To: design team
Subject: kick-off, vertical take-off survey aircraft

Survey firms that map pipelines, coasts and forests want an unmanned fixed-wing aircraft that takes off and lands vertically, because most of their sites have no runway. We build to order, each aircraft for one customer and his own sensors, about 40 a year. Customers do their own field repairs, so damaged sections must be exchangeable.

**Mass and payload**
- Take-off mass at most 150 kg, the limit of the operating class. Dry mass 90 kg.
- Payload 40 kg. Sensor pods up to 250 mm high hang under the belly. Up to 10 kg of the payload may ride inside, on plates with M6 holes at 50 mm.

**Flight**
- Eight hours at 35 m/s without payload, with short dives to 50 m/s.
- Three minutes of hover per flight in total, with thrust of at least 1.4 times the take-off weight.
- Ceiling 4,000 m.
- Limit load 3.8 g, and 1.5 times that without breaking. Landings at 3 g.
- One failed control-surface drive must not cost the aircraft.

**Ground handling**
- Span at most 8 m.
- Broken down with hand tools, every section fits a trailer bed of 3.2 x 2.2 m.
- Petrol is available on site. Operators charge batteries on the bench, and their equipment serves a lift supply of 104 V nominal.
- The crew can cut lift power and all other propulsion at controls at least 400 mm, seen from above, from any lift rotor's disc.

**Environment**
- Rain and dust to IP54.

Layout, materials, processes and suppliers are open.

## Design

**What 150 kg asks for**

The weight is 1,472 N. At 35 m/s the dynamic pressure is 750 Pa, so a wing of 2.7 m² works at a lift coefficient of 1,472 / (750 x 2.7) = 0.73. For endurance I assume a lift-to-drag ratio of 12, since lift rotors and legs stay in the wind. At 132 kg without payload that is 108 N of drag, or 3.8 kW, and about 5.4 kW at the shaft. A small two-stroke burns some 0.5 kg/kWh, so eight hours need 22 kg, or 29 litres. The tank holds 35.

**Two kinds of thrust**

All-electric flight loses at once: 8 h x 5.4 kW is 43 kWh, over 200 kg of cells. Tilting the lift rotors forward for cruise fails on pitch. A 13 inch pitch at 4,700 rpm advances only 26 m/s, so the blades would need variable pitch as well as a tilting joint. I use four fixed lift rotors, stopped in cruise, and a petrol pusher.

Each lift rotor is 40 inches across. Hover takes 368 N each, at 3,700 rpm and 17 N m, or 6.6 kW. A 30 inch rotor needs a third more power for the same lift. At 4,700 rpm a rotor gives 600 N for 28 N m. The direct-drive motors are rated at 23 N m, with 31 at peak, so no gearbox is needed.

The pusher is an 18 kW flat twin with a 32 inch propeller, far above cruise power but needed for acceleration and climb.

**Where the booms must stand**

A lift disc reaches 508 mm and the pusher 406, so to keep the discs apart in plan the booms stand more than 914 from the centre. At 950 the discs pass 36 mm apart in plan. Fore and aft the rotors sit 785 from the centre, which leaves about 55 mm to the wing's edges.

Each boom has a 7075-T6 core tube, 50 x 2. Full lift at 667 mm from the rear mount gives 400 N m on 3,480 mm³, or 115 MPa. A formed shell round it carries only air loads.

A tail carried by the pod would need a beam through the pusher's disc. An inverted V ties the two boom ends together, and four moving panels replace elevator and rudders.

**A long wing that comes apart**

Induced drag falls with the square of span. At 6.94 m it is about half that of a 5 m wing of equal area. The wing therefore parts at 480 mm from the centre and again at the tips.

A bolted flange at the root would put all bending into a few screws. Instead a 48.3 x 8 tube of 7075-T6 runs through the pod and 475 mm into each wing. Lift less the weight of wing and boom leaves about 810 N m for each g at the pod's side, and 810 / 8.85 cm³ is 92 MPa. That is 350 MPa at 3.8 g and 525 at ultimate, just inside the alloy's strength of about 540. Draw latches only hold the joint shut.

The main tube lies near the quarter chord, so lift hardly twists the wing. Uneven rotor thrust does: 300 N of difference at 785 mm is about 230 N m. A second tube, 200 mm behind, takes 1.15 kN from it. Held only in the pod, that 20 x 2 tube would see 940 MPa over 378 mm. A torque arm beside the joint passes the moment into the main tube, with a cross pin on the tube's neutral axis.

Outboard, aluminium caps taper from 40 to 12 mm wide on a plywood web. They bear about 75 MPa for each g, or 0.4% strain at 3.8 g. The thin skins would buckle there, so 6 mm foam strips stiffen them beside the spar.

**Surfaces in pairs**

Each wing has two ailerons and each tail panel two ruddervators, every one with its own servo. At 50 m/s a surface of 370 x 83 mm with a hinge coefficient of 0.3 needs 1.2 N m. The drive gives 3.4. A 3 mm pin through each pair can be drawn out for repair.

**Legs that also clear the payload**

Two sprung bows of 7075-T6 need no dampers. With the centre of gravity 40 mm ahead of the rotors' centre, the rear bow carries 65% of the weight and is 90 x 12. The front one is 58 x 10. Its worst section is at the bolts: 259 N x 387 mm / 967 mm³ = 104 MPa for each g. Lobes restore the width lost to the holes. Each bow rocks between polyurethane cushions, so its flexing does not pry the bolts.

The payload bolts to two aluminium beams under the tank, in four M6 threads on 257 x 100. Fuel and payload then both lie near the centre of gravity.

**Forty sets of skins**

Injection tools make no sense for pieces up to 2.8 m long at 40 a year. Hand-laid carbon would be lighter, but each shell would occupy a mould through lay-up and cure. I choose polycarbonate, vacuum-formed over one-sided moulds. This asks for draft, open half shells and glued seams backed by glass tape. Only the pod's sides, deck and side door, round the fuel bay, are laid up in glass and epoxy. Sides and deck are 2 mm thick, like the hatch and nose cone that they meet, and the door is 1.5. Hollow tips, ailerons and ruddervators are rotationally moulded in PA6, the tank in HDPE. Ribs and frames are laser-cut plywood with slots that locate each other, but the outer wings' root, boom and tip ribs and the centre section's end ribs are aluminium.

**Lift current and fuel**

Two 14-cell packs in series give 104 V. Hover draws 300 A and full thrust 680, or 170 A a motor, behind 200 A fuses. Keyed plugs at the wing joints mate as the parts slide together. The boom's plug floats by 0.5 mm, so it finds its socket while four M6 bolts take the load.

A sealed frame with a rubber cable seal separates the fuel bay from batteries, fuses and switches. Lift and starter leads cross the bay above the tank without a joint. The fuel bay drains at the keel. The feed hose runs alone, below the cables.

**Building and servicing**

Frames, tank and wing tubes are joined first, then both pod sides close round them. Wings, tips, booms and tail follow as finished sections. Motor, seat and controller lift out as one unit. A deck and a side door reach hoses, pump and spar bolts, but tank and centre wing stay in the pod for its life.

**Check against the brief**

- Dry mass 90 kg: missed. My estimate with polycarbonate, glass and aluminium is about 106 kg. All the skins together weigh about 17 kg, so carbon ones can't save 16. I ask the buyer: is a dry mass of 106 kg acceptable?
- Take-off mass 150 kg: met only by trading fuel. With 40 kg of payload, 4 kg of fuel remains.
- Payload: met. The belly stands about 395 mm up, which leaves 145 under a 250 mm pod, and a 3 g landing bends the bows by some 80 at most. The inside tray has the M6 grid.
- Eight hours at 35 m/s: to be tested, since drag and fuel consumption are assumed. A hose with one open end would miss the last litres when they run to the other end of the tank, and the engine could draw air and stop in flight. A weight would have to drag that end 700 mm. So the pickup hose runs along the whole floor as a steel mesh with openings of 0.02 mm. It drinks wherever it is wet, and elsewhere the wet mesh holds back air up to about 4 kPa. With the nose 10° down its dry end stands 140 mm above the fuel, which asks for 1 kPa. A test in a tilted tank has to show it with the last litre. The mesh still needs a wire to the earthed level probe, or filling can charge it until a spark lights the vapour.
- Hover: met on paper. 80% of 28 Ah at 300 A lasts 4.5 minutes.
- Thrust: not shown yet. With 10 kg in the nose the front pair sets the limit at 1.48 times the weight, only 6% in hand on a calculated 600 N. That takes 87 of the 89 V that the packs hold at 680 A, and half-empty ones hold less. It has to be measured on a stand after three minutes of hover. If it falls short, the motors need a winding with more rpm per volt.
- 3.8 g and ultimate: 3.8 g is met on paper in joiner and caps, at 350 and 285 MPa against a yield of about 460. Ultimate is still open: the joiner has only 3% in hand there, on an estimated load. A 10 mm wall would bring its 525 MPa down to about 475. It needs a load test, as do the bonded joints.
- 3 g landing: with 10 kg in the nose the front bow reaches about 340 MPa, below the yield of 460. Bolts and frames need a drop test.
- Dives to 50 m/s: servo torque met on paper, flutter to be tested.
- Failed surface drive: each has a working partner. To be flown.
- Exchangeable sections: partly met. Wings, tips, booms, tail, engine and legs come off, but the centre wing and the tank do not. The pod is therefore a spare section too, with both built in; its price has to be worked out. The joiners and sleeves of all aircraft are bonded in one jig, so that spare wings and pods fit, which a trial swap has to show.
- Span: met, 6.94 m.
- Trailer: met. The longest section is the wing at 2.85 m, with its plug and latches, the widest the tail at 1.97 m.
- Stop controls: met, with the stop button about 480 mm and the keys about 450 mm from the nearest disc in plan. Lift and engine have separate keys.
- 104 V: met, with 28 cells at 3.7 V, in two packs that lift out for the bench.
- IP54 and 4,000 m: IP54 met on paper at booms and engine, by the rating of each part, the rest to be tested. The hollow surfaces have vents, and the motor controllers' fans stand in open windows under the booms. Rain and dust enter there, and lift motors, ignition unit and generator regulator stand in the open. All of these electrics, with controllers, fans and plugs, are therefore bought to IP54, and the starter-generator is potted. The fuel bay's air slits and drains are open too, so its pump must be bought to IP54 as well. At 4,000 m the air has two thirds of its density, and the engine at most 12 of its 18 kW. What climb that leaves has to be worked out, then flown.
- Forty a year: the processes suit it. 250 working days leave six for each aircraft, and lay-up and cure fill the moulds of the pod's glass shells for two of them. Cost is not worked out.

Petrol attacks polycarbonate, and no cloth gets under the tank to wipe up a spill. So the pod's sides, deck and side door are of glass and epoxy: 3.4 litres of it at 1.9 kg instead of 1.2, or 2.4 kg more. The fuel vent still opens just ahead of the polycarbonate centre wing, so it needs a pipe that leads past it. Spills in the fuel bay must still be wiped up where a hand reaches, since their vapour burns.

design.py (build123d, millimetres) builds the pieces and their assembly, and ends with product, the parts list, where each made piece names the folder of its shop programs. Its other words: bodies: what moves as one, the first standing still; joins: how the copies of a body hold; joints: a tree, each at 0 in the pose drawn; loops: pins that close a linkage; cables: drawn only; order: each copy with the way it comes from, and how far; show: about six seconds of the product at work; carries: the load of its use; yearly: how many are made in a year; spec: the ratings, loads, sizes and flows of such a product; drives: what moves each axis; tools: tool points with their payload; balances: it walks, flies, swims or balances. Part 1 of 6:

FILE: design.py
"""Compound-wing VTOL survey drone: four lift rotors on two booms, a petrol pusher and an inverted V tail.

x runs toward the nose from the centre of the four rotors, y to the left wing, z up from the floor.
Of two copies that mirror each other, the odd number is the left one.
"""
import math
from collections import namedtuple
from functools import cache

from build123d import *


BOND = 0.15  # glue line under a skin
FIT = 0.1  # glue line in a slot or round a tube
PRESS = 0.02  # a cross pin or hinge bush is so much larger than its reamed seat
SEAM = 0.6  # between two modules
RIM = 0.09  # half of the glue line between two half shells
SKIRT, FLARE = 8, 0.4  # how far the room inside a half shell runs past its rim, and widens there
DRAFT = 2
LAP, TAPE_T, TAPED_NOSE = 12.5, 0.4, 12  # glass tape lies behind each seam of two shells, so far on either; the ribs' noses are cut back for it
HOLLOW_WALL = 1.6
CLEAR = {2.5: 2.9, 3: 3.4, 4: 4.5, 5: 5.5, 6: 6.6, 8: 9}
PITCH = {2.5: 0.45, 3: 0.5, 4: 0.7, 5: 0.8, 6: 1, 8: 1.25, 10: 1.5, 16: 1, 30: 1.5}
DOWEL = (3, 6)  # places and clocks a piece that is bonded on a tube

Foil = namedtuple("Foil", "thick camber arch blunt", defaults=(0, 0))  # arch lifts the rear part and leaves the trailing edge low

# ---- Pod. Rows: x, half width, top, chine, belly, fullness of the bilge
POD_ROWS = [(-540, 118, 696, 633, 412, 3.0), (-440, 142, 708, 634, 412, 3.0), (-300, 171, 718, 636, 412, 3.0), (-150, 193, 720, 638, 408, 3.0),
            (60, 208, 719, 641, 398, 3.0), (270, 210, 717, 644, 387, 3.0), (420, 210, 717, 641, 380, 3.0), (560, 207, 720, 631, 375, 3.0),
            (650, 203, 733, 621, 372, 2.9), (780, 197, 751, 602, 370, 2.7), (900, 187, 758, 583, 370, 2.4), (1050, 166, 743, 557, 372, 1.9),
            (1160, 142, 707, 531, 378, 1.5), (1260, 108, 651, 507, 391, 1.2), (1335, 71, 586, 490, 412, 1.0), (1380, 39, 533, 482, 438, 0.9),
            (1410, 8, 488, 479, 470, 0.8)]
POD_REAR, POD_NOSE, LENGTH = -440, POD_ROWS[-1][0], 3270
POD_WALL, POD_REAR_R, POD_REAR_DRAFT = 2.0, 10, 1.2
POD_SHOULDER, POD_BILGE, DEADRISE = 0.72, 0.80, 3  # where the tangents of top and belly meet the sides, as shares of the half width
HATCH_SLOPE = 9.5
HATCH = Pos(607, 0, 650) * Rot(Y=HATCH_SLOPE)  # the hatch lies on this frame's XY plane
HATCH_LENGTH, HATCH_SEAM, HATCH_BULGE, HATCH_HALF = 738, 0.8, 32, 195
SILL_TOP, SILL_T, SILL_WIDTH, HATCH_FRAME_Z, HATCH_FRAME_T, GASKET_T = -1.5, 6, 24, 0.7, 4, 3
TONGUE_WIDTH, KEEPER_X = 32, HATCH_LENGTH + 4
ANTENNA_X, ANTENNA_HEIGHT, ANTENNA_STUD = (20, 543), 68, 10
PITOT_Z, PITOT_TIP, PITOT_LENGTH, PITOT_D = 479, 1474, 100, 6
PANEL_FITTINGS = {"stop": (1290, False, 0.2), "arming": (1250, False, 0.14), "engine": (1250, False, 0.36), "filler": (405, True, 0.72), "vent": (355, True, 0.72),
                  "payload": (560, False, 0.25)}  # on the left side
# What the curved skin takes up under a nut
FITTING_GRIP, ANTENNA_GRIP = {"stop": 2.6, "arming": 2.4, "engine": 2.65, "filler": 2.9, "vent": 2.9, "payload": 2.25}, 2.58
BAY_VENT, BAY_VENT_D, BAY_VENT_PITCH = (-387, True, 0.5), 8, 5  # a slit in each shoulder airs the fuel bay
DRAIN_D, DRAINED_FRAMES = 8, ("rear spar", "main spar", "panel")  # in the keel, at the low end of each bay
# A door in the left shoulder gives a hand the way to pump, filter, feed hose and the rear spar's bolts
DOOR_AT, DOOR, DOOR_WALL, DOOR_BED, DOOR_OPENING, DOOR_STRIPS = (-235, True, 0.42), (196, 118, 20), 1.5, 0.2, (164, 84, 50), (45, 50)
DECK_SCREWS, DECK_TONGUE, DECK_TONGUE_X = [(k * 90, 690) for k in (1, -1)], (60, 24, 2), 226

# ---- Frames in the pod: rear face, thickness
PLY = 6
FRAMES = {"firewall": (-426, 12), "tank": (-346, PLY), "rear spar": (-126.2, PLY), "main spar": (124.5, 12), "panel": (444, PLY), "battery": (775, PLY),
          "leg": (849, PLY), "nose": (1020, PLY), "tip": (1200, PLY)}
LONGERON_D, LONGERON_WALL, LONGERON_Y, LONGERON_Z = 16, 1.5, 122, 618
FLOOR_Z, NOSE_FLOOR_Z, SHELF_Z, TAB = 417, 443, 503, 40  # middle planes
TANK_ROWS = [(-334, 144, 446), (-60, 179, 439), (438, 188, 412)]  # x, half width at the top, bottom: 35 litres
TANK_TOP, TANK_LEAN, TANK_R, TANK_WALL = 600, 15, 43, 3
TANK_GAP = 4  # foam in the frames takes up 1% of the tank's size, and its swelling
HOSE_WAY, HOSE_WAY_D, HOSE_FRAMES = (-30, 618), 12, ("main spar", "rear spar", "tank")  # the feed hose runs by itself, below all cables
TANK_RIBS, TANK_RIB_R, TANK_RIB_DEPTH = (-220, -30, 70, 250), 40, 8  # swages across its top
TANK_NECK, NECK_D, NECK_BORE, NECK_HEIGHT = (375, -84), 52, 40, 24  # beside the cables, so that the stopper's probe draws straight up
PAD_T, TANK_PADS = 8, {"tank": (72, 520), "panel": (116, 532)}
PACK, PACK_X, PACK_Y = (228, 100, 185), 900, 51.5
BUFFER, BUFFER_X = (65, 130, 60), 1064
STRAP_X, STRAP_WIDTH, STRAP_T = (882, 968), 25, 1.5
TRAY, TRAY_X, TRAY_POSTS, TRAY_LIFT = (230, 230, 3), 640, (100, 90), 20
BEAM_T, BEAM_TOP, BEAM_BOLT_Y, BEAM_FRAMES = 10, 520, 50, ("main spar", "rear spar")  # four M6 in the belly for the main payload
BOARD, BOARD_R, BOARD_HOLES, BOARD_LIFT = (140, 100, 1.6), 3, [(x, y) for x in (-65, 0, 65) for y in (-45, 45)], 10
BOARD_PLUGS = {"pack": (-40, -36), "generator": (-16, -36), "servos": (16, -36), "radio": (61, -22), "stop": (-47, 42), "arming": (-61, 29), "engine": (-22, 42),
               "contactor": (-61, 17), "ignition": (18, 42), "pump": (40, 42), "starter": (-2, 31), "autopilot": (62, 9.25)}
BUSBAR, BUSBAR_Z, BUSBAR_POSTS, BUSBAR_LUGS, INSULATOR = (180, 20, 6), (652, 618), 78, (-40, -20, 0, 20, 40), 20
BRANCH_FUSE, FUSE_BORE, FUSE_BUSH = (18, 18, 10), 8.4, (16, 3)  # the insulating bush's flange: diameter, thickness

# ---- Legs: two bows. Front and rear: x, top of the bow
BOWS = {"front": (815, 369), "rear": (-380, 411)}  # the rear one stands behind the wing
BOW_T, BOW_WIDTH, FOOT_WIDTH = {"front": 10, "rear": 12}, {"front": 58, "rear": 90}, {"front": 46, "rear": 56}
FOOT_Y, BOW_FLAT = 457, 105
BOW_BENDS = ((38, 104), (34, 300))  # angle, radius of the middle line
BOW_LOBE = (17, 10)  # height and half length of the lobes that make up for the bolt holes
BOW_BOLTS, BOW_SPACER, LEG_PLATE, LEG_TABS = (20, 70), 24, (68, 170, 10), (-60, 0, 60)
# Each bolt is tight on its spacer alone, and the bow rocks between two cushions on the spacer's neck. At 3 g it turns 2.4 degrees there,
# which with a side load of 1.5 kN puts 17 N m on a spacer that would gap at 41
SPACER_D, SPACER_NECK, CUSHION_T, CUSHION_SPIGOT, CUSHION_SQUEEZE = 24, 14, 4, (17, 4.5), 0.5

# ---- Engine, in its own frame: the origin is the middle of its back plate
ENGINE = Pos(-488, 0, 557)
MOUNT, MOUNT_R, MOUNT_WEB, MOUNT_RIM, MOUNT_RISE = (256, 300, 40), 95, 6, 4, 22  # its middle lies above the crank
MOUNT_WINDOW = (0, 115, 120, 62)  # for the engine's leads and hose: middle, width, height
MOUNT_VENTS = [(94, 0, 52, 96), (-94, 0, 52, 96), (0, -92, 96, 56), (0, 0, 44, 44)]  # the pusher draws air over ignition unit and regulator, and out through these
ENGINE_BOLTS, ISOLATORS, ISOLATOR = 34, (72, 75), (40, 40)
SHIELD_T, ENGINE_WAYS, ENGINE_WAY_D = 0.5, (30, 668), 26
CYLINDER_X, CYLINDER_STAGGER, INTAKE_X, THROTTLE_Z = -68, 6, -82, 93
DRUM_X, DRUM_LENGTH, DRUM_D, PUSHER_X = -188, 58, 136, -257
THROTTLE_SHELF_Z, THROTTLE_SERVO_Y, THROTTLE_POST_Y = 68, -26, 24

# ---- Wing, in its own frame: x forward from the spar at 40% chord, y along the left wing, z above the chord plane
DIHEDRAL, INCIDENCE = 2.4, 2.4
WING = Pos(45, 0, 635) * Rot(X=DIHEDRAL) * Rot(Y=-INCIDENCE)
ROOT_CHORD, TIP_CHORD, SPAR_SHARE = 505, 298, 0.4
WING_FOIL = Foil(0.14, 0.03)  # NACA 3414
EDGE_R, TIP_BLUNT = 2.2, 1.0  # blunt trailing edges on the hollow pieces
BEVEL_SHARE = 0.97  # from here the skins run out to their glued trailing edge
WING_WALL, STUB_EDGE = 1.2, 2.5  # the centre skins are routed back this far, to a blunt trailing edge
ROOT_JOINT, TIP_JOINT = 480, 3298
FILLET_ROWS = [(50, 86, 32), (140, 58, 22), (200, 32, 12), (260, 10, 4), (330, 0, 0), (ROOT_JOINT, 0, 0)]  # y, chord added ahead and behind
# Tip rows: way along its curve, leading edge, trailing edge, thickness, camber, arch under the trailing edge
TIP_ROWS = [(0, 119.2, -178.8, 0.14, 0.03, 0), (25, 118.6, -178, 0.14, 0.03, 0), (79, 106, -186, 0.137, 0.02, 9), (119, 65, -193, 0.131, 0.022, 9),
            (158, 5, -205, 0.125, 0.025, 7), (203, -71, -222, 0.12, 0.025, 3), (246, -132, -241, 0.12, 0.022, 0)]
TIP_STRAIGHT, TIP_R, TIP_CANT = 25, 135, 68
WEB_T, CAP_T, CAP_WIDTHS, REAR_SPAR_T = 6, 3, (40, 12), 4
# The outer skins are a sandwich: a core of rigid PVC foam lies under each panel beside the spar, which then buckles at 0.8% of strain, twice that of 3.8 g
SKIN_CORE_T, SKIN_CORE_SHARE, SKIN_CORE_GAP = 6, 0.12, 1
ROOT_SPAR_X = -131
# At 150 kg the main joiner bears 92 MPa and the caps 75 for each g: no set at 3.8 g, no break at 1.5 times that
# Joiners and sleeves are cold-drawn tube, true to 0.1; those of all aircraft are bonded in one jig, so that spare wings and pods fit
JOINERS = {"main": (50, 12.3, 48.3, 8, 955), "rear": (-150, 7, 20, 2, 640)}  # x, z, diameter, wall, reach
JOINER_LEAD_IN = {"main": 3, "rear": 1}
SLEEVES = {"main": (50, 0.75), "rear": (22, 0.9)}
JOINER_BEND_R = 600
DOUBLER_T, DOUBLER_LAP, DOUBLER_TENON, DOUBLER_HOLES = 6, 60, 30, (30, 50)  # holes: diameter, pitch
CLAMP_Y, CLAMPS = 75, {"main": (60, 86, 30, 33, 8), "rear": (30, 48, 20, 17, 5)}  # length, height, width, screws off the axis, thread
# Torque arms, bonded and cross-pinned, take the booms' pitching moment into the main joiner at the wing joint and out of it in the pod
TORQUE_ARM_T, TORQUE_ARM_X, TORQUE_ARM_STEP, POD_ARM_Y, CROSS_PIN = 12, (-164, 78), (-141, 21.5), 102, (6, 60)
RIB_T, STUB_RIB_Y, BOOM_RIB_T, TIP_ROOT_T = 4, 250, 16, 12
# A 200 A contact is a pin of 8 in a sleeve of 11; they stand 14 apart and engage by 12. At 0.1 milliohm each loses 1.1 W in hover and 3.8 W at full thrust
CONTACT_PITCH, CONTACT_DEPTH = 14, 12
PLUG_X, PLUG_Z, PLUG, PLUG_SCREWS, PLUG_FLANGE, PLUG_BACK = -72, 10, (62, 26), 38, (86, 26, 3.9), 23
PLUG_NOSE = (4 * CONTACT_PITCH + 1, 21, CONTACT_DEPTH)  # a row of power contacts, and a row of small ones
# Four bolts hold a boom, through piloted posts between a yoke in the wing and a saddle on the boom
BOOM_BOLT_X, BOOM_BOLT_Y, BOOM_POST, POST_PILOT, YOKE = (88, -163), 15.5, (14, 33), (9, 2), (16, 48, 12)
# The boom's plug floats on two stools, and mates by itself as the boom comes up to the wing; its four power contacts stand in a square
CABLE_WAY_X, CABLE_WAY_D, BOOM_SOCKET, BOOM_SOCKET_FLANGE, BOOM_SOCKET_SCREWS = -63, 44, (60, 38, 28), (88, 48, 2.5), 38
FEED_PLUG, FEED_NOSE, FEED_FOOT, FEED_STUDS, FEED_FLOAT, FEED_GAP = (60, 36), (52, 2 * CONTACT_PITCH + 3), (86, 40, 5), (32, 11), 0.5, 1
STOOL_T, STOOL_TOP, STOOL_WIDTH = 8, 28, 34
TIP_PINS, TIP_JOINER_WALL = ((42, 8, 14, 212), (-92, 6, 8, 50)), 2  # x, z, diameter, length
LATCH_X = {"root": (94, -155), "tip": (33, -64)}
LATCH_SCREWS, KEEPER_SCREWS, LATCH_SHEET, HATCH_LATCH_SCALE = ((0, -40), (0, -23)), ((-5.5, 19), (5.5, 19)), 1.2, 0.6
HATCH_LATCH_SCREWS, HATCH_KEEPER_SCREWS = ([(x * HATCH_LATCH_SCALE, y * HATCH_LATCH_SCALE) for x, y in spots] for spots in (LATCH_SCREWS, KEEPER_SCREWS))
# Tapped plates, bonded under the skin; those in the wing butt on the ribs that the latches draw together
Backing = namedtuple("Backing", "width start end thick sunk screws thread")
BACKINGS = {"Latch plate": Backing(20, -46, -RIB_T - FIT, 4, 1.47, LATCH_SCREWS, 3), "Root keeper plate": Backing(20, RIB_T + FIT, 30, 4, 1.47, KEEPER_SCREWS, 3),
            "Tip keeper plate": Backing(20, TIP_ROOT_T + FIT, 26, 4, 1.88, KEEPER_SCREWS, 3),
            "Hatch latch plate": Backing(10, -26.5, -11.3, 3, 2.35, HATCH_LATCH_SCREWS, 2.5), "Hatch keeper plate": Backing(14, 7, 16, 3, 2.4, HATCH_KEEPER_SCREWS, 2.5)}

# ---- Control surfaces and their servos
HINGE_SHARE, AILERON_SPLIT, AILERON_LENGTH = 0.75, 2765, 328
LUG_T, SURFACE_GAP, SURFACE_EDGE_R, HINGE_D, COVE_GAP, COVE_DRAFT, COVE_R = 2, 2, 2.5, 3, 1.5, 4, 3.4
HINGE_TUBE, SHELL_SHORT = (6, 1), 1  # a sawn tube sets a surface's end play and guides its pin; the moulded shell ends short of it
SURFACE_VENT_D, SURFACE_VENT_X = 3, -55  # a hole in its lower end wall airs and drains each hollow surface
PIN_COLLAR, PIN_LEAD_IN, PIN_GRIP = (10, 6), 0.8, 8  # a set screw in the collar holds the pin, whose end stands out of the last rib for pliers
AILERON_HORNS = (-220, 112)  # along the hinge from the split
SERVO, SERVO_SHAFT, SERVO_SCREWS, ARM, PUSHROD = (40, 38, 20), (10, -14), ((-24, 8), (4, 32)), 24, 78
ARM_Y, HORN_DROP, HORN_T = -6, 10, 2
COVER, COVER_SCREWS, STRIP, SERVO_WAY = (66, 92, 1.5), (14, 41.5), (38, 10, 4), (50, 11)

# ---- Booms, in their own frame: the axis is x
BOOM_Y, BOOM_Z, BOOM_R, BOOM_WALL = 950, 604, 35, 1.2
ROTOR_X = 785
BOOM_REAR, BOOM_NOSE = -1413, 928
# x, half width, height above and below the axis, fullness
BOOM_ROWS = [(-1010, 35, 35, 35, 0.76), (-930, 52, 37, 36, 0.9), (-850, 86, 37, 37, 1.6), (-785, 92, 37, 37, 1.7), (-720, 86, 37, 37, 1.6),
             (-640, 52, 37, 36, 0.9), (-560, 35, 36, 35, 0.76), (-330, 35, 37, 35, 0.76), (-170, 35, 50, 33, 0.8), (160, 35, 50, 31, 0.8),
             (300, 35, 41, 31, 0.76), (520, 35, 41, 31, 0.76), (620, 52, 45, 31, 0.9), (720, 89, 52, 32, 2.0), (815, 95, 53, 32, 2.1)]
BOOM_JOINS = (-1010, -560, 520)  # where the pods blend into the straight runs
CORE_D, CORE_WALL, CORE_REAR, CORE_FRONT = 50, 2, -1478, 850
SEAT_Z = {"front": 43, "rear": 28.5}  # the flat under each motor, above the boom's axis
SEAT_D, SEAT_T, SEAT_SCREWS, FORMER_T = 172, 6, 56, 10
SEAT_SPACER = (12, 2)  # between seat and former, in a hole of the shell: the screws clamp only metal
SEAT_BED = SEAT_SPACER[1] - BOOM_WALL - BOND  # sealant between the formed flat and the seat
BOOM_RINGS = (-1200, 410)
SADDLE_WIDTH, SADDLE_D, SADDLE_SEAT, SADDLE_TOP = 30, 58, 33, 46
# The controller hangs under the seat on a tower, with a plug at each side of that; its fins and fans stand in a window of the lower shell
ESC, ESC_Y, ESC_SCREWS, ESC_TOWER, ESC_PLUG_Z = (94, 47, 72), 51, ((-6, -15), (-6, 15)), (-23, 11, 26), -14.5  # tower: from, to, height
ESC_WAY, ESC_VENTS = (50, 11.5), (24, 30, -42)  # rows of holes: diameter, pitch, y
MOTOR_WAY, MOTOR_WAY_AT, SHELL_WAY = (13, 22), (42.5, 37), (30, 35)  # for the motor's leads, through the seat; through the shell: diameter, x
FORMER_WAY_D, FORMER_WAY_Y = 20, 40  # the cables run outside the core, which has no large hole
MOTOR_D, MOTOR_HEIGHT, MOTOR_SCREWS, MOTOR_SHAFT = 142, 52, 25, 17
HUB_D, HUB_PCD, LIFT_HUB, PUSHER_HUB, HUB_PLATE_T = 64, 46, 20, 26, 4
ROTORS = {"front left": (1, 1, 32, -1), "front right": (1, -1, 35, 1), "rear left": (-1, 1, 74, 1), "rear right": (-1, -1, -18, -1)}  # end, side, angle, hand
# radius, chord, blade angle, thickness; outside the roots the angles give 13 and 18 inches of pitch
LIFT_BLADE = [(15, 44, 0, 17), (60, 50, 14, 15), (130, 82, 21, 10), (200, 86, 15, 8), (300, 72, 10, 6), (420, 48, 7, 4), (480, 32, 6, 3), (508, 12, 6, 2)]
PUSHER_BLADE = [(15, 46, 0, 22), (70, 52, 28, 18), (140, 66, 27, 13), (230, 62, 18, 9), (330, 46, 12, 6), (385, 34, 11, 4), (406, 16, 10, 3)]
COLLAR, SPIGOT_D, SPIGOT_LENGTH, SLEEVE_LENGTH, SLEEVE_PLUG = 12, 61, 66, 76, 24
# The catch is a band that snaps round the sleeve and carries the lock pin; a screw underneath takes up the play and is the second lock
CATCH_X, CATCH_WIDTH, CATCH_T, CATCH_ANGLE, LOCK_PIN, INSERT = -1453, 22, 2, 200, (8, 10), (8, 5)

# ---- Tail, in its own frame: x forward, y up the right panel from the boom's axis, z outward
TAIL_LE, TAIL_CHORD, TAIL_FOIL, TAIL_WALL = -1556, 265, Foil(0.12, 0), 1.0
TAIL_PLAN = (TAIL_LE, TAIL_CHORD, TAIL_FOIL)
TAIL_TOP_Z, TAIL_TOP_HALF = 1210, 63
TAIL_ANGLE = math.degrees(math.atan2(TAIL_TOP_Z - BOOM_Z, BOOM_Y - TAIL_TOP_HALF))
TAIL_SPAN = math.hypot(TAIL_TOP_Z - BOOM_Z, BOOM_Y - TAIL_TOP_HALF)
TAIL = Pos(0, -BOOM_Y, BOOM_Z) * Rot(X=TAIL_ANGLE)
TAIL_END, SOCKET_WALL, SOCKET_CAP = POD_NOSE - LENGTH, 1.5, 28
TAIL_SPAR_X, TAIL_SPAR, TAIL_PIN_X, TAIL_PIN_D, TAIL_LEAD_X, TAIL_LEAD_D = -1612, (22, 0.9), -1700, 8, -1640, 12
TAIL_JOINERS, TAIL_BEND_R = {"main": (TAIL_SPAR_X, 20, 2.5, 170), "rear": (TAIL_PIN_X, TAIL_PIN_D, 0, 45)}, 50  # x, diameter, wall, leg
TAIL_HINGE_X, RUDDER_SPLIT, RUDDER_LENGTH, RUDDER_HORNS, RUDDER_SHROUD = -1738, 558, 370, (-229, 173), 10
TAIL_NOSE_RIBS, TOP_RIB_Y = (280, 420, RUDDER_SPLIT - 3.1, 680, 820), 34


# ================================================================ Curves and bodies that the pieces are cut from

def sin(angle):
    return math.sin(math.radians(angle))


def cos(angle):
    return math.cos(math.radians(angle))


def tan(angle):
    return math.tan(math.radians(angle))


def steps(start, end, count):
    return [start + (end - start) * k / count for k in range(count + 1)]


def faired(rows, x):
    """The row at x, on curves through the rows that never overshoot them."""
    k = max(0, min(sum(r[0] <= x for r in rows) - 1, len(rows) - 2))
    h = rows[k + 1][0] - rows[k][0]
    t = (x - rows[k][0]) / h

    def slope(j, i):
        p, q = ((rows[m + 1][i] - rows[m][i]) / (rows[m + 1][0] - rows[m][0]) for m in (max(j - 1, 0), min(j, len(rows) - 2)))
        return 2 * p * q / (p + q) if p * q > 0 else 0

    return [(1 + 2 * t) * (1 - t) ** 2 * rows[k][i] + t * (1 - t) ** 2 * h * slope(k, i) + t * t * (3 - 2 * t) * rows[k + 1][i] + t * t * (t - 1) * h * slope(k + 1, i)
            for i in range(1, len(rows[0]))]


def conic(a, corner, b, weight, u):
    """A point on the conic from a to b whose tangents meet at corner."""
    t = u - max(0, 1 - 1 / weight) * math.sin(math.tau * u) / math.tau
    shares = (1 - t) ** 2, 2 * t * (1 - t) * weight, t * t
    return Vector(*(sum(s * p[i] for s, p in zip(shares, (a, corner, b))) / sum(shares) for i in (0, 1)))


def outline(plane, *runs, pace=1.0):
    """A closed wire on a plane. A run of two points is a line, of three an arc, of more a spline; lines close the gaps between runs."""
    runs = [[plane.from_local_coords(Vector(p)) for p in run] for run in runs]
    edges = []
    for run, following in zip(runs, runs[1:] + runs[:1]):
        if len(run) > 3:
            edges.append(Edge.make_spline(run, parameters=[pace * k for k in range(len(run))]))
        elif len(run) > 1:
            edges.append(Edge.make_line(*run) if len(run) == 2 else Edge.make_three_point_arc(*run))
        if (run[-1] - following[0]).length > 1e-6:
            edges.append(Edge.make_line(run[-1], following[0]))
    return Wire(edges)


def block(x0, x1, y0, y1, z0, z1):
    return Solid.make_box(abs(x1 - x0), abs(y1 - y0), abs(z1 - z0), Plane((min(x0, x1), min(y0, y1), min(z0, z1))))


def rod(d, at, way, length):
    return Solid.make_cylinder(d / 2, length, Plane(at, z_dir=way))


def rounded(points, radius):
    """A flat polygon with round corners."""
    face = Face(Wire.make_polygon(points))
    return face.fillet_2d(radius, face.vertices())


def point(place, x=0, y=0, z=0):
    return (place * Pos(x, y, z)).position


def heading(place, x=0, y=0, z=0):
    return point(place, x, y, z) - place.position


def corners(x, y):
    return [(x, y), (-x, y), (-x, -y), (x, -y)]


def mirrored(place, flat="Y"):
    """The place on the other side of the aircraft, for a mirrored piece or one that is symmetric across its own axis `flat`."""
    at, x, z = (Vector(v.X, -v.Y, v.Z) for v in (place.position, heading(place, x=1), heading(place, z=1)))
    return Location(Plane(at, x_dir=-x if flat == "X" else x, z_dir=-z if flat == "Z" else z))


def pairs(*places, flat="Y"):
    """Each place and its mirror image, the left one first."""
    return [p for place in places for p in (place, mirrored(place, flat))[::1 if place.position.Y >= 0 else -1]]


def root_of(function, low, high):
    """Where a function changes its sign."""
    rising = function(low) < 0
    for _ in range(24):
        middle = (low + high) / 2
        low, high = (middle, high) if (function(middle) < 0) == rising else (low, middle)
    return (low + high) / 2


Drilling = namedtuple("Drilling", "d at way depth tapped flat reamed", defaults=(False, False, False))


def drill(holes):
    add([rod(h.d, h.at, h.way, h.depth) for h in holes], mode=Mode.SUBTRACT)


def through(place, d, spots=((0, 0),), above=5, below=5, **kind):
    """Holes down a frame's z axis."""
    return [Drilling(d, point(place, x, y, above), heading(place, z=-1), above + below, **kind) for x, y in spots]


def dowel_hole(at, way, depth):
    return Drilling(DOWEL[0], at, way, depth, reamed=True)


def station(y):
    """The plane across a wing at y, with x forward and its second axis up."""
    return Plane.XZ.offset(-y)


# ---- Pod

POD_STATIONS = steps(POD_REAR - 60, 1380, 62)


def pod_point(x, upper, u):
    width, top, chine, belly, full = faired(POD_ROWS, x)
    if upper:
        return conic((0, top), (POD_SHOULDER * width, top - POD_SHOULDER * width * tan(DRAFT)), (width, chine), 0.9, u)
    return conic((width, chine), (POD_BILGE * width, belly + POD_BILGE * width * tan(DEADRISE)), (0, belly), full, u)


def pod_half(x, inset=0.0, thickness=0.0):
    """Two runs of points (y, z), from the top to the chine and on to the keel, inset square to the skin, for a plate of that thickness."""
    def moved(upper, u):
        way = (pod_point(x, upper, min(u + 1e-3, 1)) - pod_point(x, upper, max(u - 1e-3, 0))).normalized()
        inward = Vector(way.Y, -way.X)
        lean = inward.dot(pod_point(x + 0.5, upper, u) - pod_point(x - 0.5, upper, u))
        return pod_point(x, upper, u) + inward * (inset * math.hypot(1, lean) + abs(lean) * thickness / 2), way

    back, side = [moved(True, u) for u in steps(0, 1, 8)], [moved(False, u) for u in steps(0, 1, 14)]
    (p, a), (q, b) = back[-1], side[0]
    chine = p + a * ((q - p).cross(b).Z / a.cross(b).Z)
    return [Vector(0, back[0][0].Y), *(v for v, _ in back[1:-1]), chine], [chine, *(v for v, _ in side[1:-1]), Vector(0, side[-1][0].Y)]


def across(run):
    """The same run on the other side of the centre plane, backward."""
    return [Vector(-p.X, p.Y) for p in reversed(run)]


def pod_section(plane, x, inset=0.0, thickness=0.0):
    back, side = pod_half(x, inset, thickness)
    return outline(plane, back, side, across(side), across(back))


def pod_width(x, z):
    """Half width of the outside at that height."""
    upper = z > faired(POD_ROWS, x)[2]
    return pod_point(x, upper, root_of(lambda u: pod_point(x, upper, u).Y - z, 0, 1)).X


def pod_seat(x, upper, u):
    """A place on the left skin: z out of it, y up it."""
    def on(x, u):
        return Vector(x, pod_point(x, upper, u).X, pod_point(x, upper, u).Y)

    up, aft = on(x, u - 0.01) - on(x, u + 0.01), on(x - 1, u) - on(x + 1, u)
    return Location(Plane(on(x, u), x_dir=up.cross(aft.cross(up)), z_dir=aft.cross(up)))


def hatch_edge(z, inset, first, last):
    """Points (x, y) of the hatch frame's plane at height z that lie inset under the left skin."""
    def depth(x, y):
        at = point(HATCH, x, y, z)
        u = root_of(lambda u: pod_point(at.X, True, u).Y - at.Z, 0, 1)
        return -point(pod_seat(at.X, True, u).inverse(), *at).Z - inset

    return [Vector(x, root_of(lambda y: depth(x, y), 5, 215)) for x in (first + (last - first) * u * (1.6 - 0.6 * u) for u in steps(0, 1, 16))]


@cache
def pod_side_body(inset):
    """The left half of the pod; the room inside it runs past the centre plane. Its rear wall leans by the draft."""
    sections = []
    for x in POD_STATIONS:
        back, side = pod_half(x, inset)
        skirt = [[(-SKIRT, side[-1].Y - FLARE)], [(-SKIRT, back[0].Y + FLARE)]] if inset else []
        sections.append(outline(Plane.YZ.offset(x), back, side, *skirt))
    rear = Plane((POD_REAR + inset, 0, 0), z_dir=(cos(POD_REAR_DRAFT), -sin(POD_REAR_DRAFT), 0))
    body = Solid.make_loft(sections).split(rear, Keep.TOP)
    wall = body.faces().filter_by(GeomType.PLANE).sort_by(Axis.X)[0]
    return body.fillet(POD_REAR_R - inset, [e for e in wall.edges() if e.center().Y > 10])


@cache
def pod_back_body(inset):
    """The pod above its chines, from the wing forward."""
    sections = []
    for x in POD_STATIONS[19:]:
        back, _ = pod_half(x, inset)
        sections.append(outline(Plane.YZ.offset(x), across(back), back, *([[(back[-1].X, back[-1].Y - 5)], [(-back[-1].X, back[-1].Y - 5)]] if inset else [])))
    return Solid.make_loft(sections)


@cache
def shoulder_body(inset):
    """The left shoulder round the door, in the door's frame."""
    backs = {x: pod_half(x, inset)[0] for x in POD_STATIONS[3:15]}
    return DOOR_PLACE.inverse() * Solid.make_loft([outline(Plane.YZ.offset(x), back, [(back[-1].X, 560)], [(0, 560)]) for x, back in backs.items()])


@cache
def nose_body(inset):
    return Solid.make_loft([pod_section(Plane.YZ.offset(x), x, inset) for x in steps(1285 - inset, POD_NOSE - inset, 10)])


# ---- Aerofoils

def foil_point(chord, foil, side, share):
    """(x behind the leading edge, negative; z) on the upper (1) or lower (-1) face of a NACA four-digit section with a blunt edge."""
    thick, camber, arch, blunt = foil
    half = 5 * thick * (0.2969 * math.sqrt(share) - 0.126 * share - 0.3516 * share ** 2 + 0.2843 * share ** 3 - 0.1036 * share ** 4)
    mean = camber * (1 - ((share - 0.4) / (0.4 if share < 0.4 else 0.6)) ** 2)
    return Vector(-share * (chord - EDGE_R), chord * (mean + side * half) + arch * 12 * share ** 4 * (1 - share) + side * (EDGE_R * share + blunt * share ** 8))


def foil_face(lead, chord, foil, side, inset=0.0, last=1.0, count=16):
    """Points of one face from the leading edge back to a share of the chord, inset square to it."""
    points = [Vector(lead - inset, 0)]
    for u in steps(0, 1, count)[1:]:
        share = last * u * u * (1.5 - 0.5 * u)
        way = (foil_point(chord, foil, side, share + 1e-5) - foil_point(chord, foil, side, share - 1e-5)).normalized()
        points.append(Vector(lead, 0) + foil_point(chord, foil, side, share) + Vector(-way.Y, way.X) * side * inset)
    return points


def foil_z(lead, chord, foil, side, x, inset=0.0):
    """Height of a face at x, or of what lies inset under it."""
    share = min(max((lead - x) / (chord - EDGE_R), 1e-4), 1)
    a, b = foil_point(chord, foil, side, share - 5e-5), foil_point(chord, foil, side, share + 5e-5)
    return (a.Y + b.Y) / 2 - side * inset * (b - a).length / abs(b.X - a.X)


def half_foil(y, lead, chord, foil, side, inset=0.0, pace=1.0):
    """One side of a section, run on past the chord plane."""
    face = foil_face(lead, chord, foil, side, inset, BEVEL_SHARE)
    bevel = Vector(-chord, 0) - foil_point(chord, foil, side, BEVEL_SHARE)
    heel = face[-1] + bevel * ((-side * SKIRT / 2 - face[-1].Y) / bevel.Y)
    return outline(station(y), face, [heel], [(heel.X - FLARE, -side * SKIRT)], [(lead - inset + FLARE, -side * SKIRT)], pace=pace)


def half_space(side):
    return block(-2000, 2000, -3600, 3600, side * RIM, side * 200)


def whole_foil(plane, lead, chord, foil, inset=0.0):
    """A closed section with a half-round trailing edge."""
    upper, lower = (foil_face(lead, chord, foil, side, inset, count=14) for side in (1, -1))
    aft = sum((foil_point(chord, foil, side, 1) - foil_point(chord, foil, side, 0.99) for side in (1, -1)), Vector()).normalized()
    up, centre = Vector(aft.Y, -aft.X), (upper[-1] + lower[-1]) / 2
    radius = (upper[-1] - centre).dot(up)
    edge = [centre + way * radius for way in (-up, aft, up)]
    return outline(plane, [edge[2], *upper[-2::-1], *lower[1:-1], edge[0]], edge)


def wing_plan(y):
    """Leading edge, chord and section of the wing at y, with the root fillet."""
    chord = ROOT_CHORD + (TIP_CHORD - ROOT_CHORD) * y / TIP_JOINT
    ahead, behind = faired(FILLET_ROWS, y) if y < ROOT_JOINT else (0, 0)
    return SPAR_SHARE * chord + ahead, chord + ahead + behind, WING_FOIL


def wing_z(x, y, side, inset=0.0):
    return foil_z(*wing_plan(y), side, x, inset)


def wing_body(ys, side, inset=0.0):
    return Solid.make_loft([half_foil(y, *wing_plan(y), side, inset, 30 / (ys[-1] - ys[0])) for y in ys], ruled=len(ys) == 2)


def skin_seat(plan, x, y, side):
    """A place on a wing's skin: x forward along it, z out of it."""
    def on(x, y):
        return Vector(x, y, foil_z(*plan(y), side, x))

    forward, outward = on(x + 1, y) - on(x - 1, y), on(x, y + 1) - on(x, y - 1)
    return Location(Plane(on(x, y), x_dir=forward, z_dir=forward.cross(outward) * side))


def rib_face(plan, inset, rear, nose=4):
    """What lies inset under both skins, from the nose back to x = rear."""
    lead, chord, foil = plan
    upper, lower = (foil_face(lead, chord, foil, side, inset) for side in (1, -1))
    return Face(outline(Plane.XY, upper[::-1], lower)) & Face(Wire.make_polygon([(rear, -90), (lead - nose, -90), (lead - nose, 90), (rear, 90)]))


def rib_window(plan, front, rear, margin, radius=5):
    return rounded([(x, foil_z(*plan, side, x, margin)) for x, side in ((front, 1), (rear, 1), (rear, -1), (front, -1))], radius)


def tip_plane(way):
    """The section plane of the wing tip, that far along its curve from the joint."""
    bent = min(max(way - TIP_STRAIGHT, 0), TIP_R * math.radians(TIP_CANT))
    angle, beyond = math.degrees(bent / TIP_R), max(way - TIP_STRAIGHT - bent, 0)
    y = TIP_JOINT + SEAM + min(way, TIP_STRAIGHT) + TIP_R * sin(angle) + beyond * cos(angle)
    return Plane((0, y, TIP_R * (1 - cos(angle)) + beyond * sin(angle)), x_dir=(1, 0, 0), z_dir=(0, -cos(angle), -sin(angle)))


def tip_section(way, inset=0.0):
    lead, rear, thick, camber, arch = faired(TIP_ROWS, max(way, 0))
    sweep = faired(TIP_ROWS, max(way, 0) + 1)[0] - lead
    lead -= inset * (math.hypot(1, sweep) - 1)
    return whole_foil(tip_plane(way), lead, lead - rear, Foil(thick, camber, arch, TIP_BLUNT), inset)


@cache
def tip_body(inset=0.0, start=0.0):
    return Solid.make_loft([tip_section(way, inset) for way in steps(start, TIP_STRAIGHT, 4) + steps(TIP_STRAIGHT, TIP_ROWS[-1][0] - 1.2 * inset, 20)[1:]])


# ---- Boom

def boom_arch(width, height, full, side):
    quarter = [conic((width, 0), (width - height * tan(DRAFT), side * height), (0, side * height), full, u) for u in steps(0, 1, 8)]
    return quarter + across(quarter)[1:]


def boom_section(x, width, height, full, side, inset):
    skirt = [[(-width - FLARE, -side * SKIRT)], [(width + FLARE, -side * SKIRT)]] if inset else []
    return outline(Plane.YZ.offset(x), boom_arch(width, height, full, side), *skirt)


def boom_sizes(x, side, inset):
    """Half width, height and fullness of the upper (1) or lower (-1) half at x."""
    last = BOOM_ROWS[-1][0]
    width, above, below, full = faired(BOOM_ROWS, min(max(x, BOOM_ROWS[0][0]), last))
    taper = math.sqrt(1 - (max(x - last, 0) / (BOOM_NOSE - inset - last)) ** 2)
    return (width - inset) * taper, ((above if side > 0 else below) - inset) * taper ** 0.7, 0.9 + (full - 0.9) * taper


def boom_stations(start, inset, noses=8):
    last, (tail, rear, front) = BOOM_ROWS[-1][0], BOOM_JOINS
    nose = [last + (BOOM_NOSE - inset - last) * sin(a) for a in steps(0, 84, 8)]
    return [[start, tail], steps(tail, rear, 18), steps(rear, front, 22), steps(front, last, 12) + nose[1:noses + 1]]


@cache
def boom_body(side, inset=0.0):
    """The upper (1) or lower (-1) half of a boom, with an elliptic nose and a flat under each motor."""
    runs = boom_stations(BOOM_REAR - 20 * bool(inset), inset)
    first, *rest = (Solid.make_loft([boom_section(x, *boom_sizes(x, side, inset), side, inset) for x in run]) for run in runs)
    body = first.fuse(*rest, glue=True)
    if side > 0:
        dish = SEAT_D / 2 + 3.5 + inset * tan(12)
        body = body.cut(*(Solid.make_cone(dish, dish + 30 / tan(24), 30, Plane((x, 0, SEAT_Z[end] - inset))) for end, x in (("front", ROTOR_X), ("rear", -ROTOR_X))))
    return body


def blade(rows, hand):
    """A propeller blade along x that pulls toward +z when it turns anticlockwise (1) or clockwise (-1) about z."""
    sections = []
    for radius in steps(rows[0][0], rows[-1][0], 14):
        chord, pitch, thick = faired(rows, radius)
        ring = [(hand * chord / 2 * cos(a) * cos(pitch) - hand * thick / 2 * sin(a) * (1 + 0.4 * cos(a)) * sin(pitch),
                 chord / 2 * cos(a) * sin(pitch) + thick / 2 * sin(a) * (1 + 0.4 * cos(a)) * cos(pitch)) for a in steps(0, 360, 16)]
        sections.append(outline(Plane.YZ.offset(radius), ring[:9], ring[8:]))
    return Solid.make_loft(sections)


# ================================================================ Plain stock

def tube(d, wall, length):
    with BuildPart() as piece:
        with BuildSketch():
            Circle(d / 2)
            if wall:
                Circle(d / 2 - wall, mode=Mode.SUBTRACT)
        extrude(amount=length)
    return piece.part


def plate(face, thickness, holes=()):
    """A flat piece about its middle plane, with the holes that are drilled after cutting."""
    with BuildPart() as piece:
        extrude(face, thickness / 2, both=True)
        if holes:
            drill(holes)
    return piece.part


def turned(profile):
    """A piece turned about z from points (diameter, z)."""
    with BuildPart() as piece:
        with BuildSketch(Plane.XZ):
            Polygon(*[(d / 2, z) for d, z in profile], align=None)
        revolve(axis=Axis.Z)
    return piece.part


def spacer_profile(d, bore, length, edge=0.4):
    return [(bore, 0), (d - 2 * edge, 0), (d, edge), (d, length - edge), (d - 2 * edge, length), (bore, length)]


def bent_tube(d, wall, half_flat, leg, angle, radius, lead_in=0, holes=()):
    """A tube in the YZ plane with a leg that rises by angle from each corner at y = +-half_flat; without a flat it has one bend."""
    half = [(half_flat, 0), (half_flat + leg * cos(angle), leg * sin(angle))]
    points = [(-y, z) for y, z in half[::-1]] + half[not half_flat:]
    with BuildPart() as piece:
        with BuildLine(Plane.YZ) as path:
            FilletPolyline(*points, radius=radius)
        with BuildSketch(Plane((0, *points[0]), z_dir=(0, cos(angle), -sin(angle)))):
            Circle(d / 2)
            if wall:
                Circle(d / 2 - wall, mode=Mode.SUBTRACT)
        sweep(path=path.line)
        if lead_in:
            chamfer([end.outer_wire().edge() for end in piece.faces().filter_by(GeomType.PLANE)], lead_in)
        if holes:
            drill(holes)
    return piece.part


def shell(outside, room, keep=None, holes=()):
    """A formed skin: a body less the room inside it, trimmed and drilled."""
    with BuildPart() as skin:
        add(outside)
        add(room, mode=Mode.SUBTRACT)
        if keep is not None:
            add(keep, mode=Mode.INTERSECT)
        if holes:
            drill(holes)
    return skin.part


def prism(face, place=Location(), height=200):
    return place * Pos(Z=-height) * Solid.extrude(face, (0, 0, 2 * height))


def other_hand(piece):
    with BuildPart() as twin:
        add(mirror(piece, Plane.XZ, mode=Mode.PRIVATE))
    return twin.part


# ================================================================ Control surfaces and their linkages

def surface_section(y, nose, length, inset):
    slope = math.degrees(math.asin((nose - SURFACE_EDGE_R) / (length - SURFACE_EDGE_R)))
    r, e, back = nose - inset, SURFACE_EDGE_R - inset, SURFACE_EDGE_R - length
    return outline(station(y), [(-r * sin(slope), r * cos(slope)), (r, 0), (-r * sin(slope), -r * cos(slope))],
                   [(back - e * sin(slope), -e * cos(slope)), (back - e, 0), (back - e * sin(slope), e * cos(slope))])


def aileron_shape(y):
    """Nose radius and chord behind the hinge, at y along the hinge from the split."""
    lead, chord, _ = wing_plan(AILERON_SPLIT + y)
    x = lead - HINGE_SHARE * chord
    return (wing_z(x, AILERON_SPLIT + y, 1) - wing_z(x, AILERON_SPLIT + y, -1)) / 2, (1 - HINGE_SHARE) * chord


def rudder_shape(y):
    return foil_z(*TAIL_PLAN, 1, TAIL_HINGE_X), TAIL_HINGE_X - TAIL_LE + TAIL_CHORD


def hinge_point(y):
    lead, chord, _ = wing_plan(y)
    x = lead - HINGE_SHARE * chord
    return Vector(x, y, (wing_z(x, y, 1) + wing_z(x, y, -1)) / 2)


def aileron_hinge():
    """y along the hinge line from the split, -x toward the trailing edge."""
    at, along = hinge_point(AILERON_SPLIT), (hinge_point(AILERON_SPLIT + 100) - hinge_point(AILERON_SPLIT - 100)).normalized()
    up = Vector(aileron_shape(0)[1], 0, at.Z).cross(along)
    return Location(Plane(at, x_dir=along.cross(up), z_dir=up))


AILERON_HINGE, RUDDER_HINGE = aileron_hinge(), Pos(TAIL_HINGE_X, RUDDER_SPLIT)
AILERON_LUG = Location(Plane(AILERON_HINGE.position, x_dir=(aileron_shape(0)[1], 0, AILERON_HINGE.position.Z), z_dir=(0, -1, 0)))
AILERON_STARTS, RUDDER_STARTS = (-SURFACE_GAP - AILERON_LENGTH, SURFACE_GAP), (-SURFACE_GAP - RUDDER_LENGTH, SURFACE_GAP)
BUSH_D, BUSH_FLANGE, BUSH_SEAT = 4.5, 0.75, 5  # the seat of a flanged bush 3 x 4.5 x 5 is reamed H7, so deep


def surface_body(shape, start, length, inset=0.0):
    return Solid.make_loft([surface_section(y, *shape(start + y), inset) for y in (SHELL_SHORT + inset, length - SHELL_SHORT - inset)], ruled=True)


def surface_holes(length):
    vent = Drilling(SURFACE_VENT_D, (SURFACE_VENT_X, SHELL_SHORT, 0), (0, 1, 0), 6)
    return [Drilling(HINGE_TUBE[0] + FIT, (0, y, 0), (0, way, 0), 6) for y, way in ((SHELL_SHORT, 1), (length - SHELL_SHORT, -1))] + [vent]


def control_surface(shape, start, length):
    return shell(surface_body(shape, start, length), surface_body(shape, start, length, HOLLOW_WALL), holes=surface_holes(length))


def make_inner_aileron():
    return control_surface(aileron_shape, AILERON_STARTS[0], AILERON_LENGTH)


def make_outer_aileron():
    return control_surface(aileron_shape, AILERON_STARTS[1], AILERON_LENGTH)


def make_ruddervator():
    return control_surface(rudder_shape, 0, RUDDER_LENGTH)


def bush_seats(length):
    return [Drilling(BUSH_D, (0, 0, z), (0, 0, way), BUSH_SEAT, flat=True, reamed=True) for z, way in ((0, 1), (length, -1))]


def seated_tube(length):
    with BuildPart() as piece:
        add(tube(*HINGE_TUBE, length))
        drill(bush_seats(length))
    return piece.part


def make_aileron_tube():
    return seated_tube(AILERON_LENGTH)


def make_ruddervator_tube():
    return seated_tube(RUDDER_LENGTH)


def hinge_pin(length):
    return turned([(0, 0), (HINGE_D - 2 * PIN_LEAD_IN, 0), (HINGE_D, PIN_LEAD_IN), (HINGE_D, length - PIN_LEAD_IN), (HINGE_D - 2 * PIN_LEAD_IN, length), (0, length)])


Linkage = namedtuple("Linkage", "cover servo arm rod horn arm_stud horn_stud strips")


def pushrod_place(arm, far_stud):
    near, far = (point(stud, z=2.7) for stud in (arm_stud(arm), far_stud))
    return Location(Plane(near, x_dir=far - near, z_dir=heading(far_stud, z=1)))


def arm_stud(arm):
    return arm * Pos(ARM, ARM_Y) * Rot(X=90)


def linkage(hinge, shape, plan, wall, y):
    """Places for the servo under the lower skin that works the horn at y along a hinge, in the wing's or tail's frame."""
    nose, length = shape(y)
    slope = math.degrees(math.asin((nose - SURFACE_EDGE_R) / (length - SURFACE_EDGE_R)))
    horn = hinge * Pos(Y=y) * Rot(Y=slope) * Pos(Z=-nose - BOND)
    stud = horn * Pos(0, -HORN_T / 2, -HORN_DROP) * Rot(X=90)
    middle = y - HORN_T / 2 - ARM_Y - SERVO_SHAFT[1]

    def skin(place, x, y, inset=0.0):
        return root_of(lambda z: (p := point(place, x, y, z)).Z - foil_z(*plan(p.Y), -1, p.X, inset), -40, 10)

    def cover(x):
        rise = (skin(hinge, x + 10, middle) - skin(hinge, x - 10, middle)) / 20
        return hinge * Pos(x, middle, skin(hinge, x, middle) - BOND) * Rot(Y=-math.degrees(math.atan(rise)))

    def strip(seat):
        return seat * Pos(Z=max(skin(seat, *spot, wall) for spot in corners(STRIP[0] / 2, STRIP[1] / 2)) + FIT / 2 + STRIP[2] / 2)

    def arm(x):
        return cover(x) * Pos(*SERVO_SHAFT, SERVO[2] / 2) * Rot(Y=90)

    x = PUSHROD - SERVO_SHAFT[0]
    for _ in range(4):
        x += PUSHROD - (arm_stud(arm(x)).position - stud.position).length
    return Linkage(cover(x), arm(x) * Rot(Y=-90), arm(x), pushrod_place(arm(x), stud), horn, arm_stud(arm(x)), stud,
                   [strip(cover(x) * Pos(Y=k * COVER_SCREWS[1])) for k in (1, -1)])


AILERON_LINKS = [linkage(AILERON_HINGE, aileron_shape, wing_plan, WING_WALL, y) for y in AILERON_HORNS]
RUDDER_LINKS = [linkage(RUDDER_HINGE, rudder_shape, lambda y: TAIL_PLAN, TAIL_WALL, y) for y in RUDDER_HORNS]


def make_servo_cover():
    with BuildSketch() as face:
        RectangleRounded(*COVER[:2], 6)
        with Locations(corners(*COVER_SCREWS) + [Vector(SERVO_SHAFT) + spot for spot in SERVO_SCREWS]):
            Circle(CLEAR[3] / 2, mode=Mode.SUBTRACT)
        with Locations((SERVO_SHAFT[0], SERVO_SHAFT[1] + ARM_Y + 1.5)):
            SlotOverall(30, 5, mode=Mode.SUBTRACT)
    return plate(face.sketch, COVER[2])


STRIP_HOLES = through(Location(), 3, [(-COVER_SCREWS[0], 0), (COVER_SCREWS[0], 0)], STRIP[2] / 2, STRIP[2] / 2, tapped=True)


def make_nut_strip():
    with BuildSketch() as face:
        RectangleRounded(*STRIP[:2], 2)
    return plate(face.sketch, STRIP[2], STRIP_HOLES)


HORN_BASE, HORN_FLANGE, HORN_EYE = (-24, 4), 14, 4
HORN_HOLES = [Drilling(3, (0, -HORN_T / 2, -HORN_DROP), (0, 1, 0), HORN_T, True)]


def horn_blade():
    """The horn's upright leg below its bend: x, z."""
    with BuildSketch() as face:
        with BuildLine():
            Polyline((HORN_BASE[0], -2 * HORN_T), (HORN_BASE[1], -2 * HORN_T), (HORN_BASE[1], -HORN_DROP - HORN_EYE), (-8, -HORN_DROP - HORN_EYE),
                     (HORN_BASE[0], -HORN_DROP), close=True)
        make_face()
        fillet(face.vertices().filter_by(lambda v: v.Y < -HORN_DROP - 1), HORN_EYE - 0.5)
    return face.sketch


def make_horn():
    half = HORN_T / 2
    with BuildPart() as horn:
        with BuildSketch(Plane.YZ.offset(HORN_BASE[0])) as angle:
            Polygon((-half, 0), (-half, -2 * HORN_T - 1), (half, -2 * HORN_T - 1), (half, -HORN_T), (HORN_FLANGE, -HORN_T), (HORN_FLANGE, 0), align=None)
            fillet(angle.vertices().sort_by_distance((half, -HORN_T, 0))[0], HORN_T)
            fillet(angle.vertices().sort_by_distance((-half, 0, 0))[0], 2 * HORN_T)
        extrude(amount=HORN_BASE[1] - HORN_BASE[0])
        extrude(Plane.XZ * horn_blade(), half, both=True)
        drill(HORN_HOLES)
    return horn.part

LUG_HOLES = through(Location(), HINGE_D + FIT, above=LUG_T / 2, below=LUG_T / 2)
LUG_TONGUE = (48, 7)


def make_hinge_lug():
    """It is bonded to its rib on a mandrel through the pin's holes, before the skins close."""
    with BuildSketch() as face:
        Circle(6)
        with Locations((LUG_TONGUE[0] / 2, 0)):
            RectangleRounded(*LUG_TONGUE, 2)
    return plate(face.sketch, LUG_T, LUG_HOLES)


# ================================================================ Wing

WING_ROOT = ROOT_JOINT + SEAM
ROOT_FACE, TIP_FACE = ROOT_JOINT + SEAM / 2, TIP_JOINT + SEAM / 2  # where the ribs of a joint meet
ROOT_RIB_Y, END_RIB_Y, TIP_RIB_Y = ROOT_FACE + RIB_T / 2, ROOT_FACE - RIB_T / 2, TIP_FACE - RIB_T / 2
TORQUE_ARM_Y = (POD_ARM_Y, ROOT_FACE - RIB_T - FIT - TORQUE_ARM_T / 2)
BOOM_RIB_Y = point(WING.inverse(), 0, BOOM_Y, BOOM_Z).Y
COVE = SURFACE_GAP + AILERON_LENGTH + 1.8  # half length of the ailerons' bay
RIB_Y = [660, 1320, 1690, 2060, AILERON_SPLIT - COVE - 8, AILERON_SPLIT - 3.1, AILERON_SPLIT + COVE + 8]
SPAR_Y = (ROOT_RIB_Y + RIB_T / 2 + FIT, TIP_RIB_Y - RIB_T / 2 - FIT)
REAR_SPAR_Y = (BOOM_RIB_Y + BOOM_RIB_T / 2 + FIT, SPAR_Y[1])
UNDER_WING_SKIN = WING_WALL + BOND
DOUBLER_X = WEB_T / 2 + FIT + DOUBLER_T / 2
DOUBLED_WEB = WEB_T + DOUBLER_T + 3 * FIT  # the slot for both
AILERON_COLLAR = AILERON_HINGE * Pos(Y=COVE + 8 + RIB_T / 2 + 0.3 + PIN_COLLAR[1] / 2)
CORE_SPANS = {"root": (ROOT_FACE + 34, BOOM_RIB_Y - 26), "outer": (BOOM_RIB_Y + 26, RIB_Y[4] - 6)}
# Skin, ahead of the spar or behind it, span
SKIN_CORES = {"Root front core": (1, True, "root"), "Root rear core": (1, False, "root"), "Upper front core": (1, True, "outer"), "Upper rear core": (1, False, "outer"),
              "Lower front core": (-1, True, "outer"), "Lower rear core": (-1, False, "outer")}


def rear_spar_x(y):
    return hinge_point(y).X + aileron_shape(y - AILERON_SPLIT)[0] + COVE_GAP + WING_WALL + 4 + REAR_SPAR_T / 2


def spar_middle(x, y):
    return (wing_z(x, y, 1) + wing_z(x, y, -1)) / 2


def cap_width(y):
    return CAP_WIDTHS[0] + (CAP_WIDTHS[1] - CAP_WIDTHS[0]) * (y - SPAR_Y[0]) / (SPAR_Y[1] - SPAR_Y[0])


def cap_place(y, side):
    """The middle of a spar cap at y, z toward its skin. The glue line is thicker where the upper skin arches over a wide cap."""
    arch = 0.2 * (cap_width(y) - CAP_WIDTHS[1]) / (CAP_WIDTHS[0] - CAP_WIDTHS[1]) if side > 0 else 0
    return skin_seat(wing_plan, 0, y, side) * Pos(Z=-UNDER_WING_SKIN - arch - CAP_T / 2)


def cap_middle(side):
    root, tip = (cap_place(y, side) for y in SPAR_Y)
    along = tip.position - root.position
    up = heading(root, x=1).cross(along)
    return Location(Plane(root.position + along / 2, x_dir=along.cross(up), z_dir=up))


def coved_wing(ys, side, inset=0.0):
    """Half a wing with the ailerons' bay, whose walls lean away from the chord plane and are rounded into the skin."""
    def plan(z):
        wide = inset + side * z * tan(COVE_DRAFT)
        ends = [(aileron_shape(y)[0] + COVE_GAP + wide, y) for y in (-COVE - wide, COVE + wide)]
        return rounded([Vector((p := point(AILERON_HINGE, x, y)).X, p.Y, z) for x, y in (*ends, (-200, COVE + wide), (-200, -COVE - wide))], 2.5 + wide).outer_wire()

    whole = wing_body(ys, side, inset)
    body = whole.cut(Solid.make_loft([plan(-10 * side), plan(50 * side)], ruled=True))
    skin = [face for face in body.faces() if face.normal_at().Z * side > 0.6]
    brink = [edge for face in skin for edge in face.edges() if abs(edge.center().Y - AILERON_SPLIT) < COVE + 9 and sum(edge in other.edges() for other in skin) == 1]
    return body.fillet(COVE_R - inset, brink)


@cache
def wing_room(side):
    return coved_wing([WING_ROOT - 20, TIP_JOINT + 20], side, WING_WALL)


def latch_seat(joint, x):
    return skin_seat(wing_plan, x, ROOT_FACE if joint == "root" else TIP_FACE, 1) * Pos(Z=0.07)


def latch_holes(joint, spots):
    return [h for x in LATCH_X[joint] for h in through(latch_seat(joint, x), CLEAR[3], spots)]


def backing_holes(name):
    backing = BACKINGS[name]
    return through(Location(), backing.thread, backing.screws, backing.thick / 2, backing.thick / 2, tapped=True)


def backing_plate(name):
    """In its latch's frame, but about its own middle plane."""
    backing = BACKINGS[name]
    with BuildSketch() as face:
        with Locations((0, backing.start)):
            RectangleRounded(backing.width, backing.end - backing.start, 1.5, align=(Align.CENTER, Align.MIN))
    return plate(face.sketch, backing.thick, backing_holes(name))


def make_latch_plate():
    return backing_plate("Latch plate")


def make_root_keeper_plate():
    return backing_plate("Root keeper plate")


def make_tip_keeper_plate():
    return backing_plate("Tip keeper plate")


def make_hatch_latch_plate():
    return backing_plate("Hatch latch plate")


def make_hatch_keeper_plate():
    return backing_plate("Hatch keeper plate")


def boom_axis_z(x):
    """Height of the boom's axis from the chord plane, negative as it lies under it, at x of the wing."""
    a, b = (point(WING.inverse(), s, BOOM_Y, BOOM_Z) for s in (0, 100))
    return a.Z + (b.Z - a.Z) * (x - a.X) / (b.X - a.X)


BOOM_MOUNTS = [Pos(x, BOOM_RIB_Y, boom_axis_z(x)) * Rot(Y=INCIDENCE) for x in BOOM_BOLT_X]  # on the boom's axis, and square to it
BOOM_BOLTS, YOKE_Z = [(0, k * BOOM_BOLT_Y) for k in (1, -1)], SADDLE_SEAT + BOOM_POST[1]
BOOM_SOCKET_SEAT = skin_seat(wing_plan, CABLE_WAY_X, BOOM_RIB_Y, -1) * Pos(Z=0.05)
BOOM_SOCKET_SPOTS = [(k * BOOM_SOCKET_SCREWS, 0) for k in (1, -1)]
CABLE_WAY_LENGTH = BOOM_SOCKET[0] + 4


def slot_spots(length, count):
    """Middles of the holes that make the slot for a boom's plug."""
    return [(x, 0) for x in steps((CABLE_WAY_D - length) / 2, (length - CABLE_WAY_D) / 2, count - 1)]


def wing_holes(side):
    if side > 0:
        return (latch_holes("root", KEEPER_SCREWS) + latch_holes("tip", LATCH_SCREWS)
                + [h for mount in BOOM_MOUNTS for h in through(mount, 12, BOOM_BOLTS, 125, -YOKE_Z - YOKE[2])]
                + through(AILERON_LUG * Rot(Y=90), 8, [(0, 0), (0, -5)], 24, -8, flat=True)
                + [h for y in (-COVE, COVE) for h in through(AILERON_HINGE * Pos(Y=y) * Rot(X=-math.copysign(90, y)), 4)])
    return ([h for mount in BOOM_MOUNTS for h in through(mount * Pos(Z=YOKE_Z) * Rot(X=180), BOOM_POST[0] + 2, BOOM_BOLTS, 18, 0, flat=True)]
            + through(BOOM_SOCKET_SEAT, CABLE_WAY_D, slot_spots(CABLE_WAY_LENGTH, 3), flat=True) + through(BOOM_SOCKET_SEAT, CLEAR[3], BOOM_SOCKET_SPOTS)
            + through(AILERON_COLLAR * Rot(X=180), CLEAR[3], above=18, below=-8)
            + [h for link in AILERON_LINKS for h in through(link.cover * Rot(X=180), SERVO_WAY[0], [(0, -SERVO_WAY[1]), (0, SERVO_WAY[1])], flat=True)
               + through(link.cover * Rot(X=180), CLEAR[3], corners(*COVER_SCREWS))])


def wing_skin(side):
    return shell(coved_wing([WING_ROOT, TIP_JOINT], side), wing_room(side), half_space(side), wing_holes(side))


@cache
def make_left_upper_skin():
    return wing_skin(1)


@cache
def make_left_lower_skin():
    return wing_skin(-1)


def make_right_upper_skin():
    return other_hand(make_left_upper_skin())


def make_right_lower_skin():
    return other_hand(make_left_lower_skin())


def hinge_at(y):
    """Where the hinge line crosses the rib at y."""
    p = point(AILERON_HINGE, y=(y - AILERON_SPLIT) / heading(AILERON_HINGE, y=1).Y)
    return p.X, p.Z


def cap_notch(y, side, radius=0.0):
    place = cap_place(y, side)
    half, floor = cap_width(y) / 2 + 0.3 + radius, -CAP_T / 2 - 0.15
    points = [((p := point(place, x, 0, z)).X, p.Z) for x, z in ((-half, floor), (half, floor), (half, 12), (-half, 12))]
    return rounded(points, radius) if radius else Face(Wire.make_polygon(points))
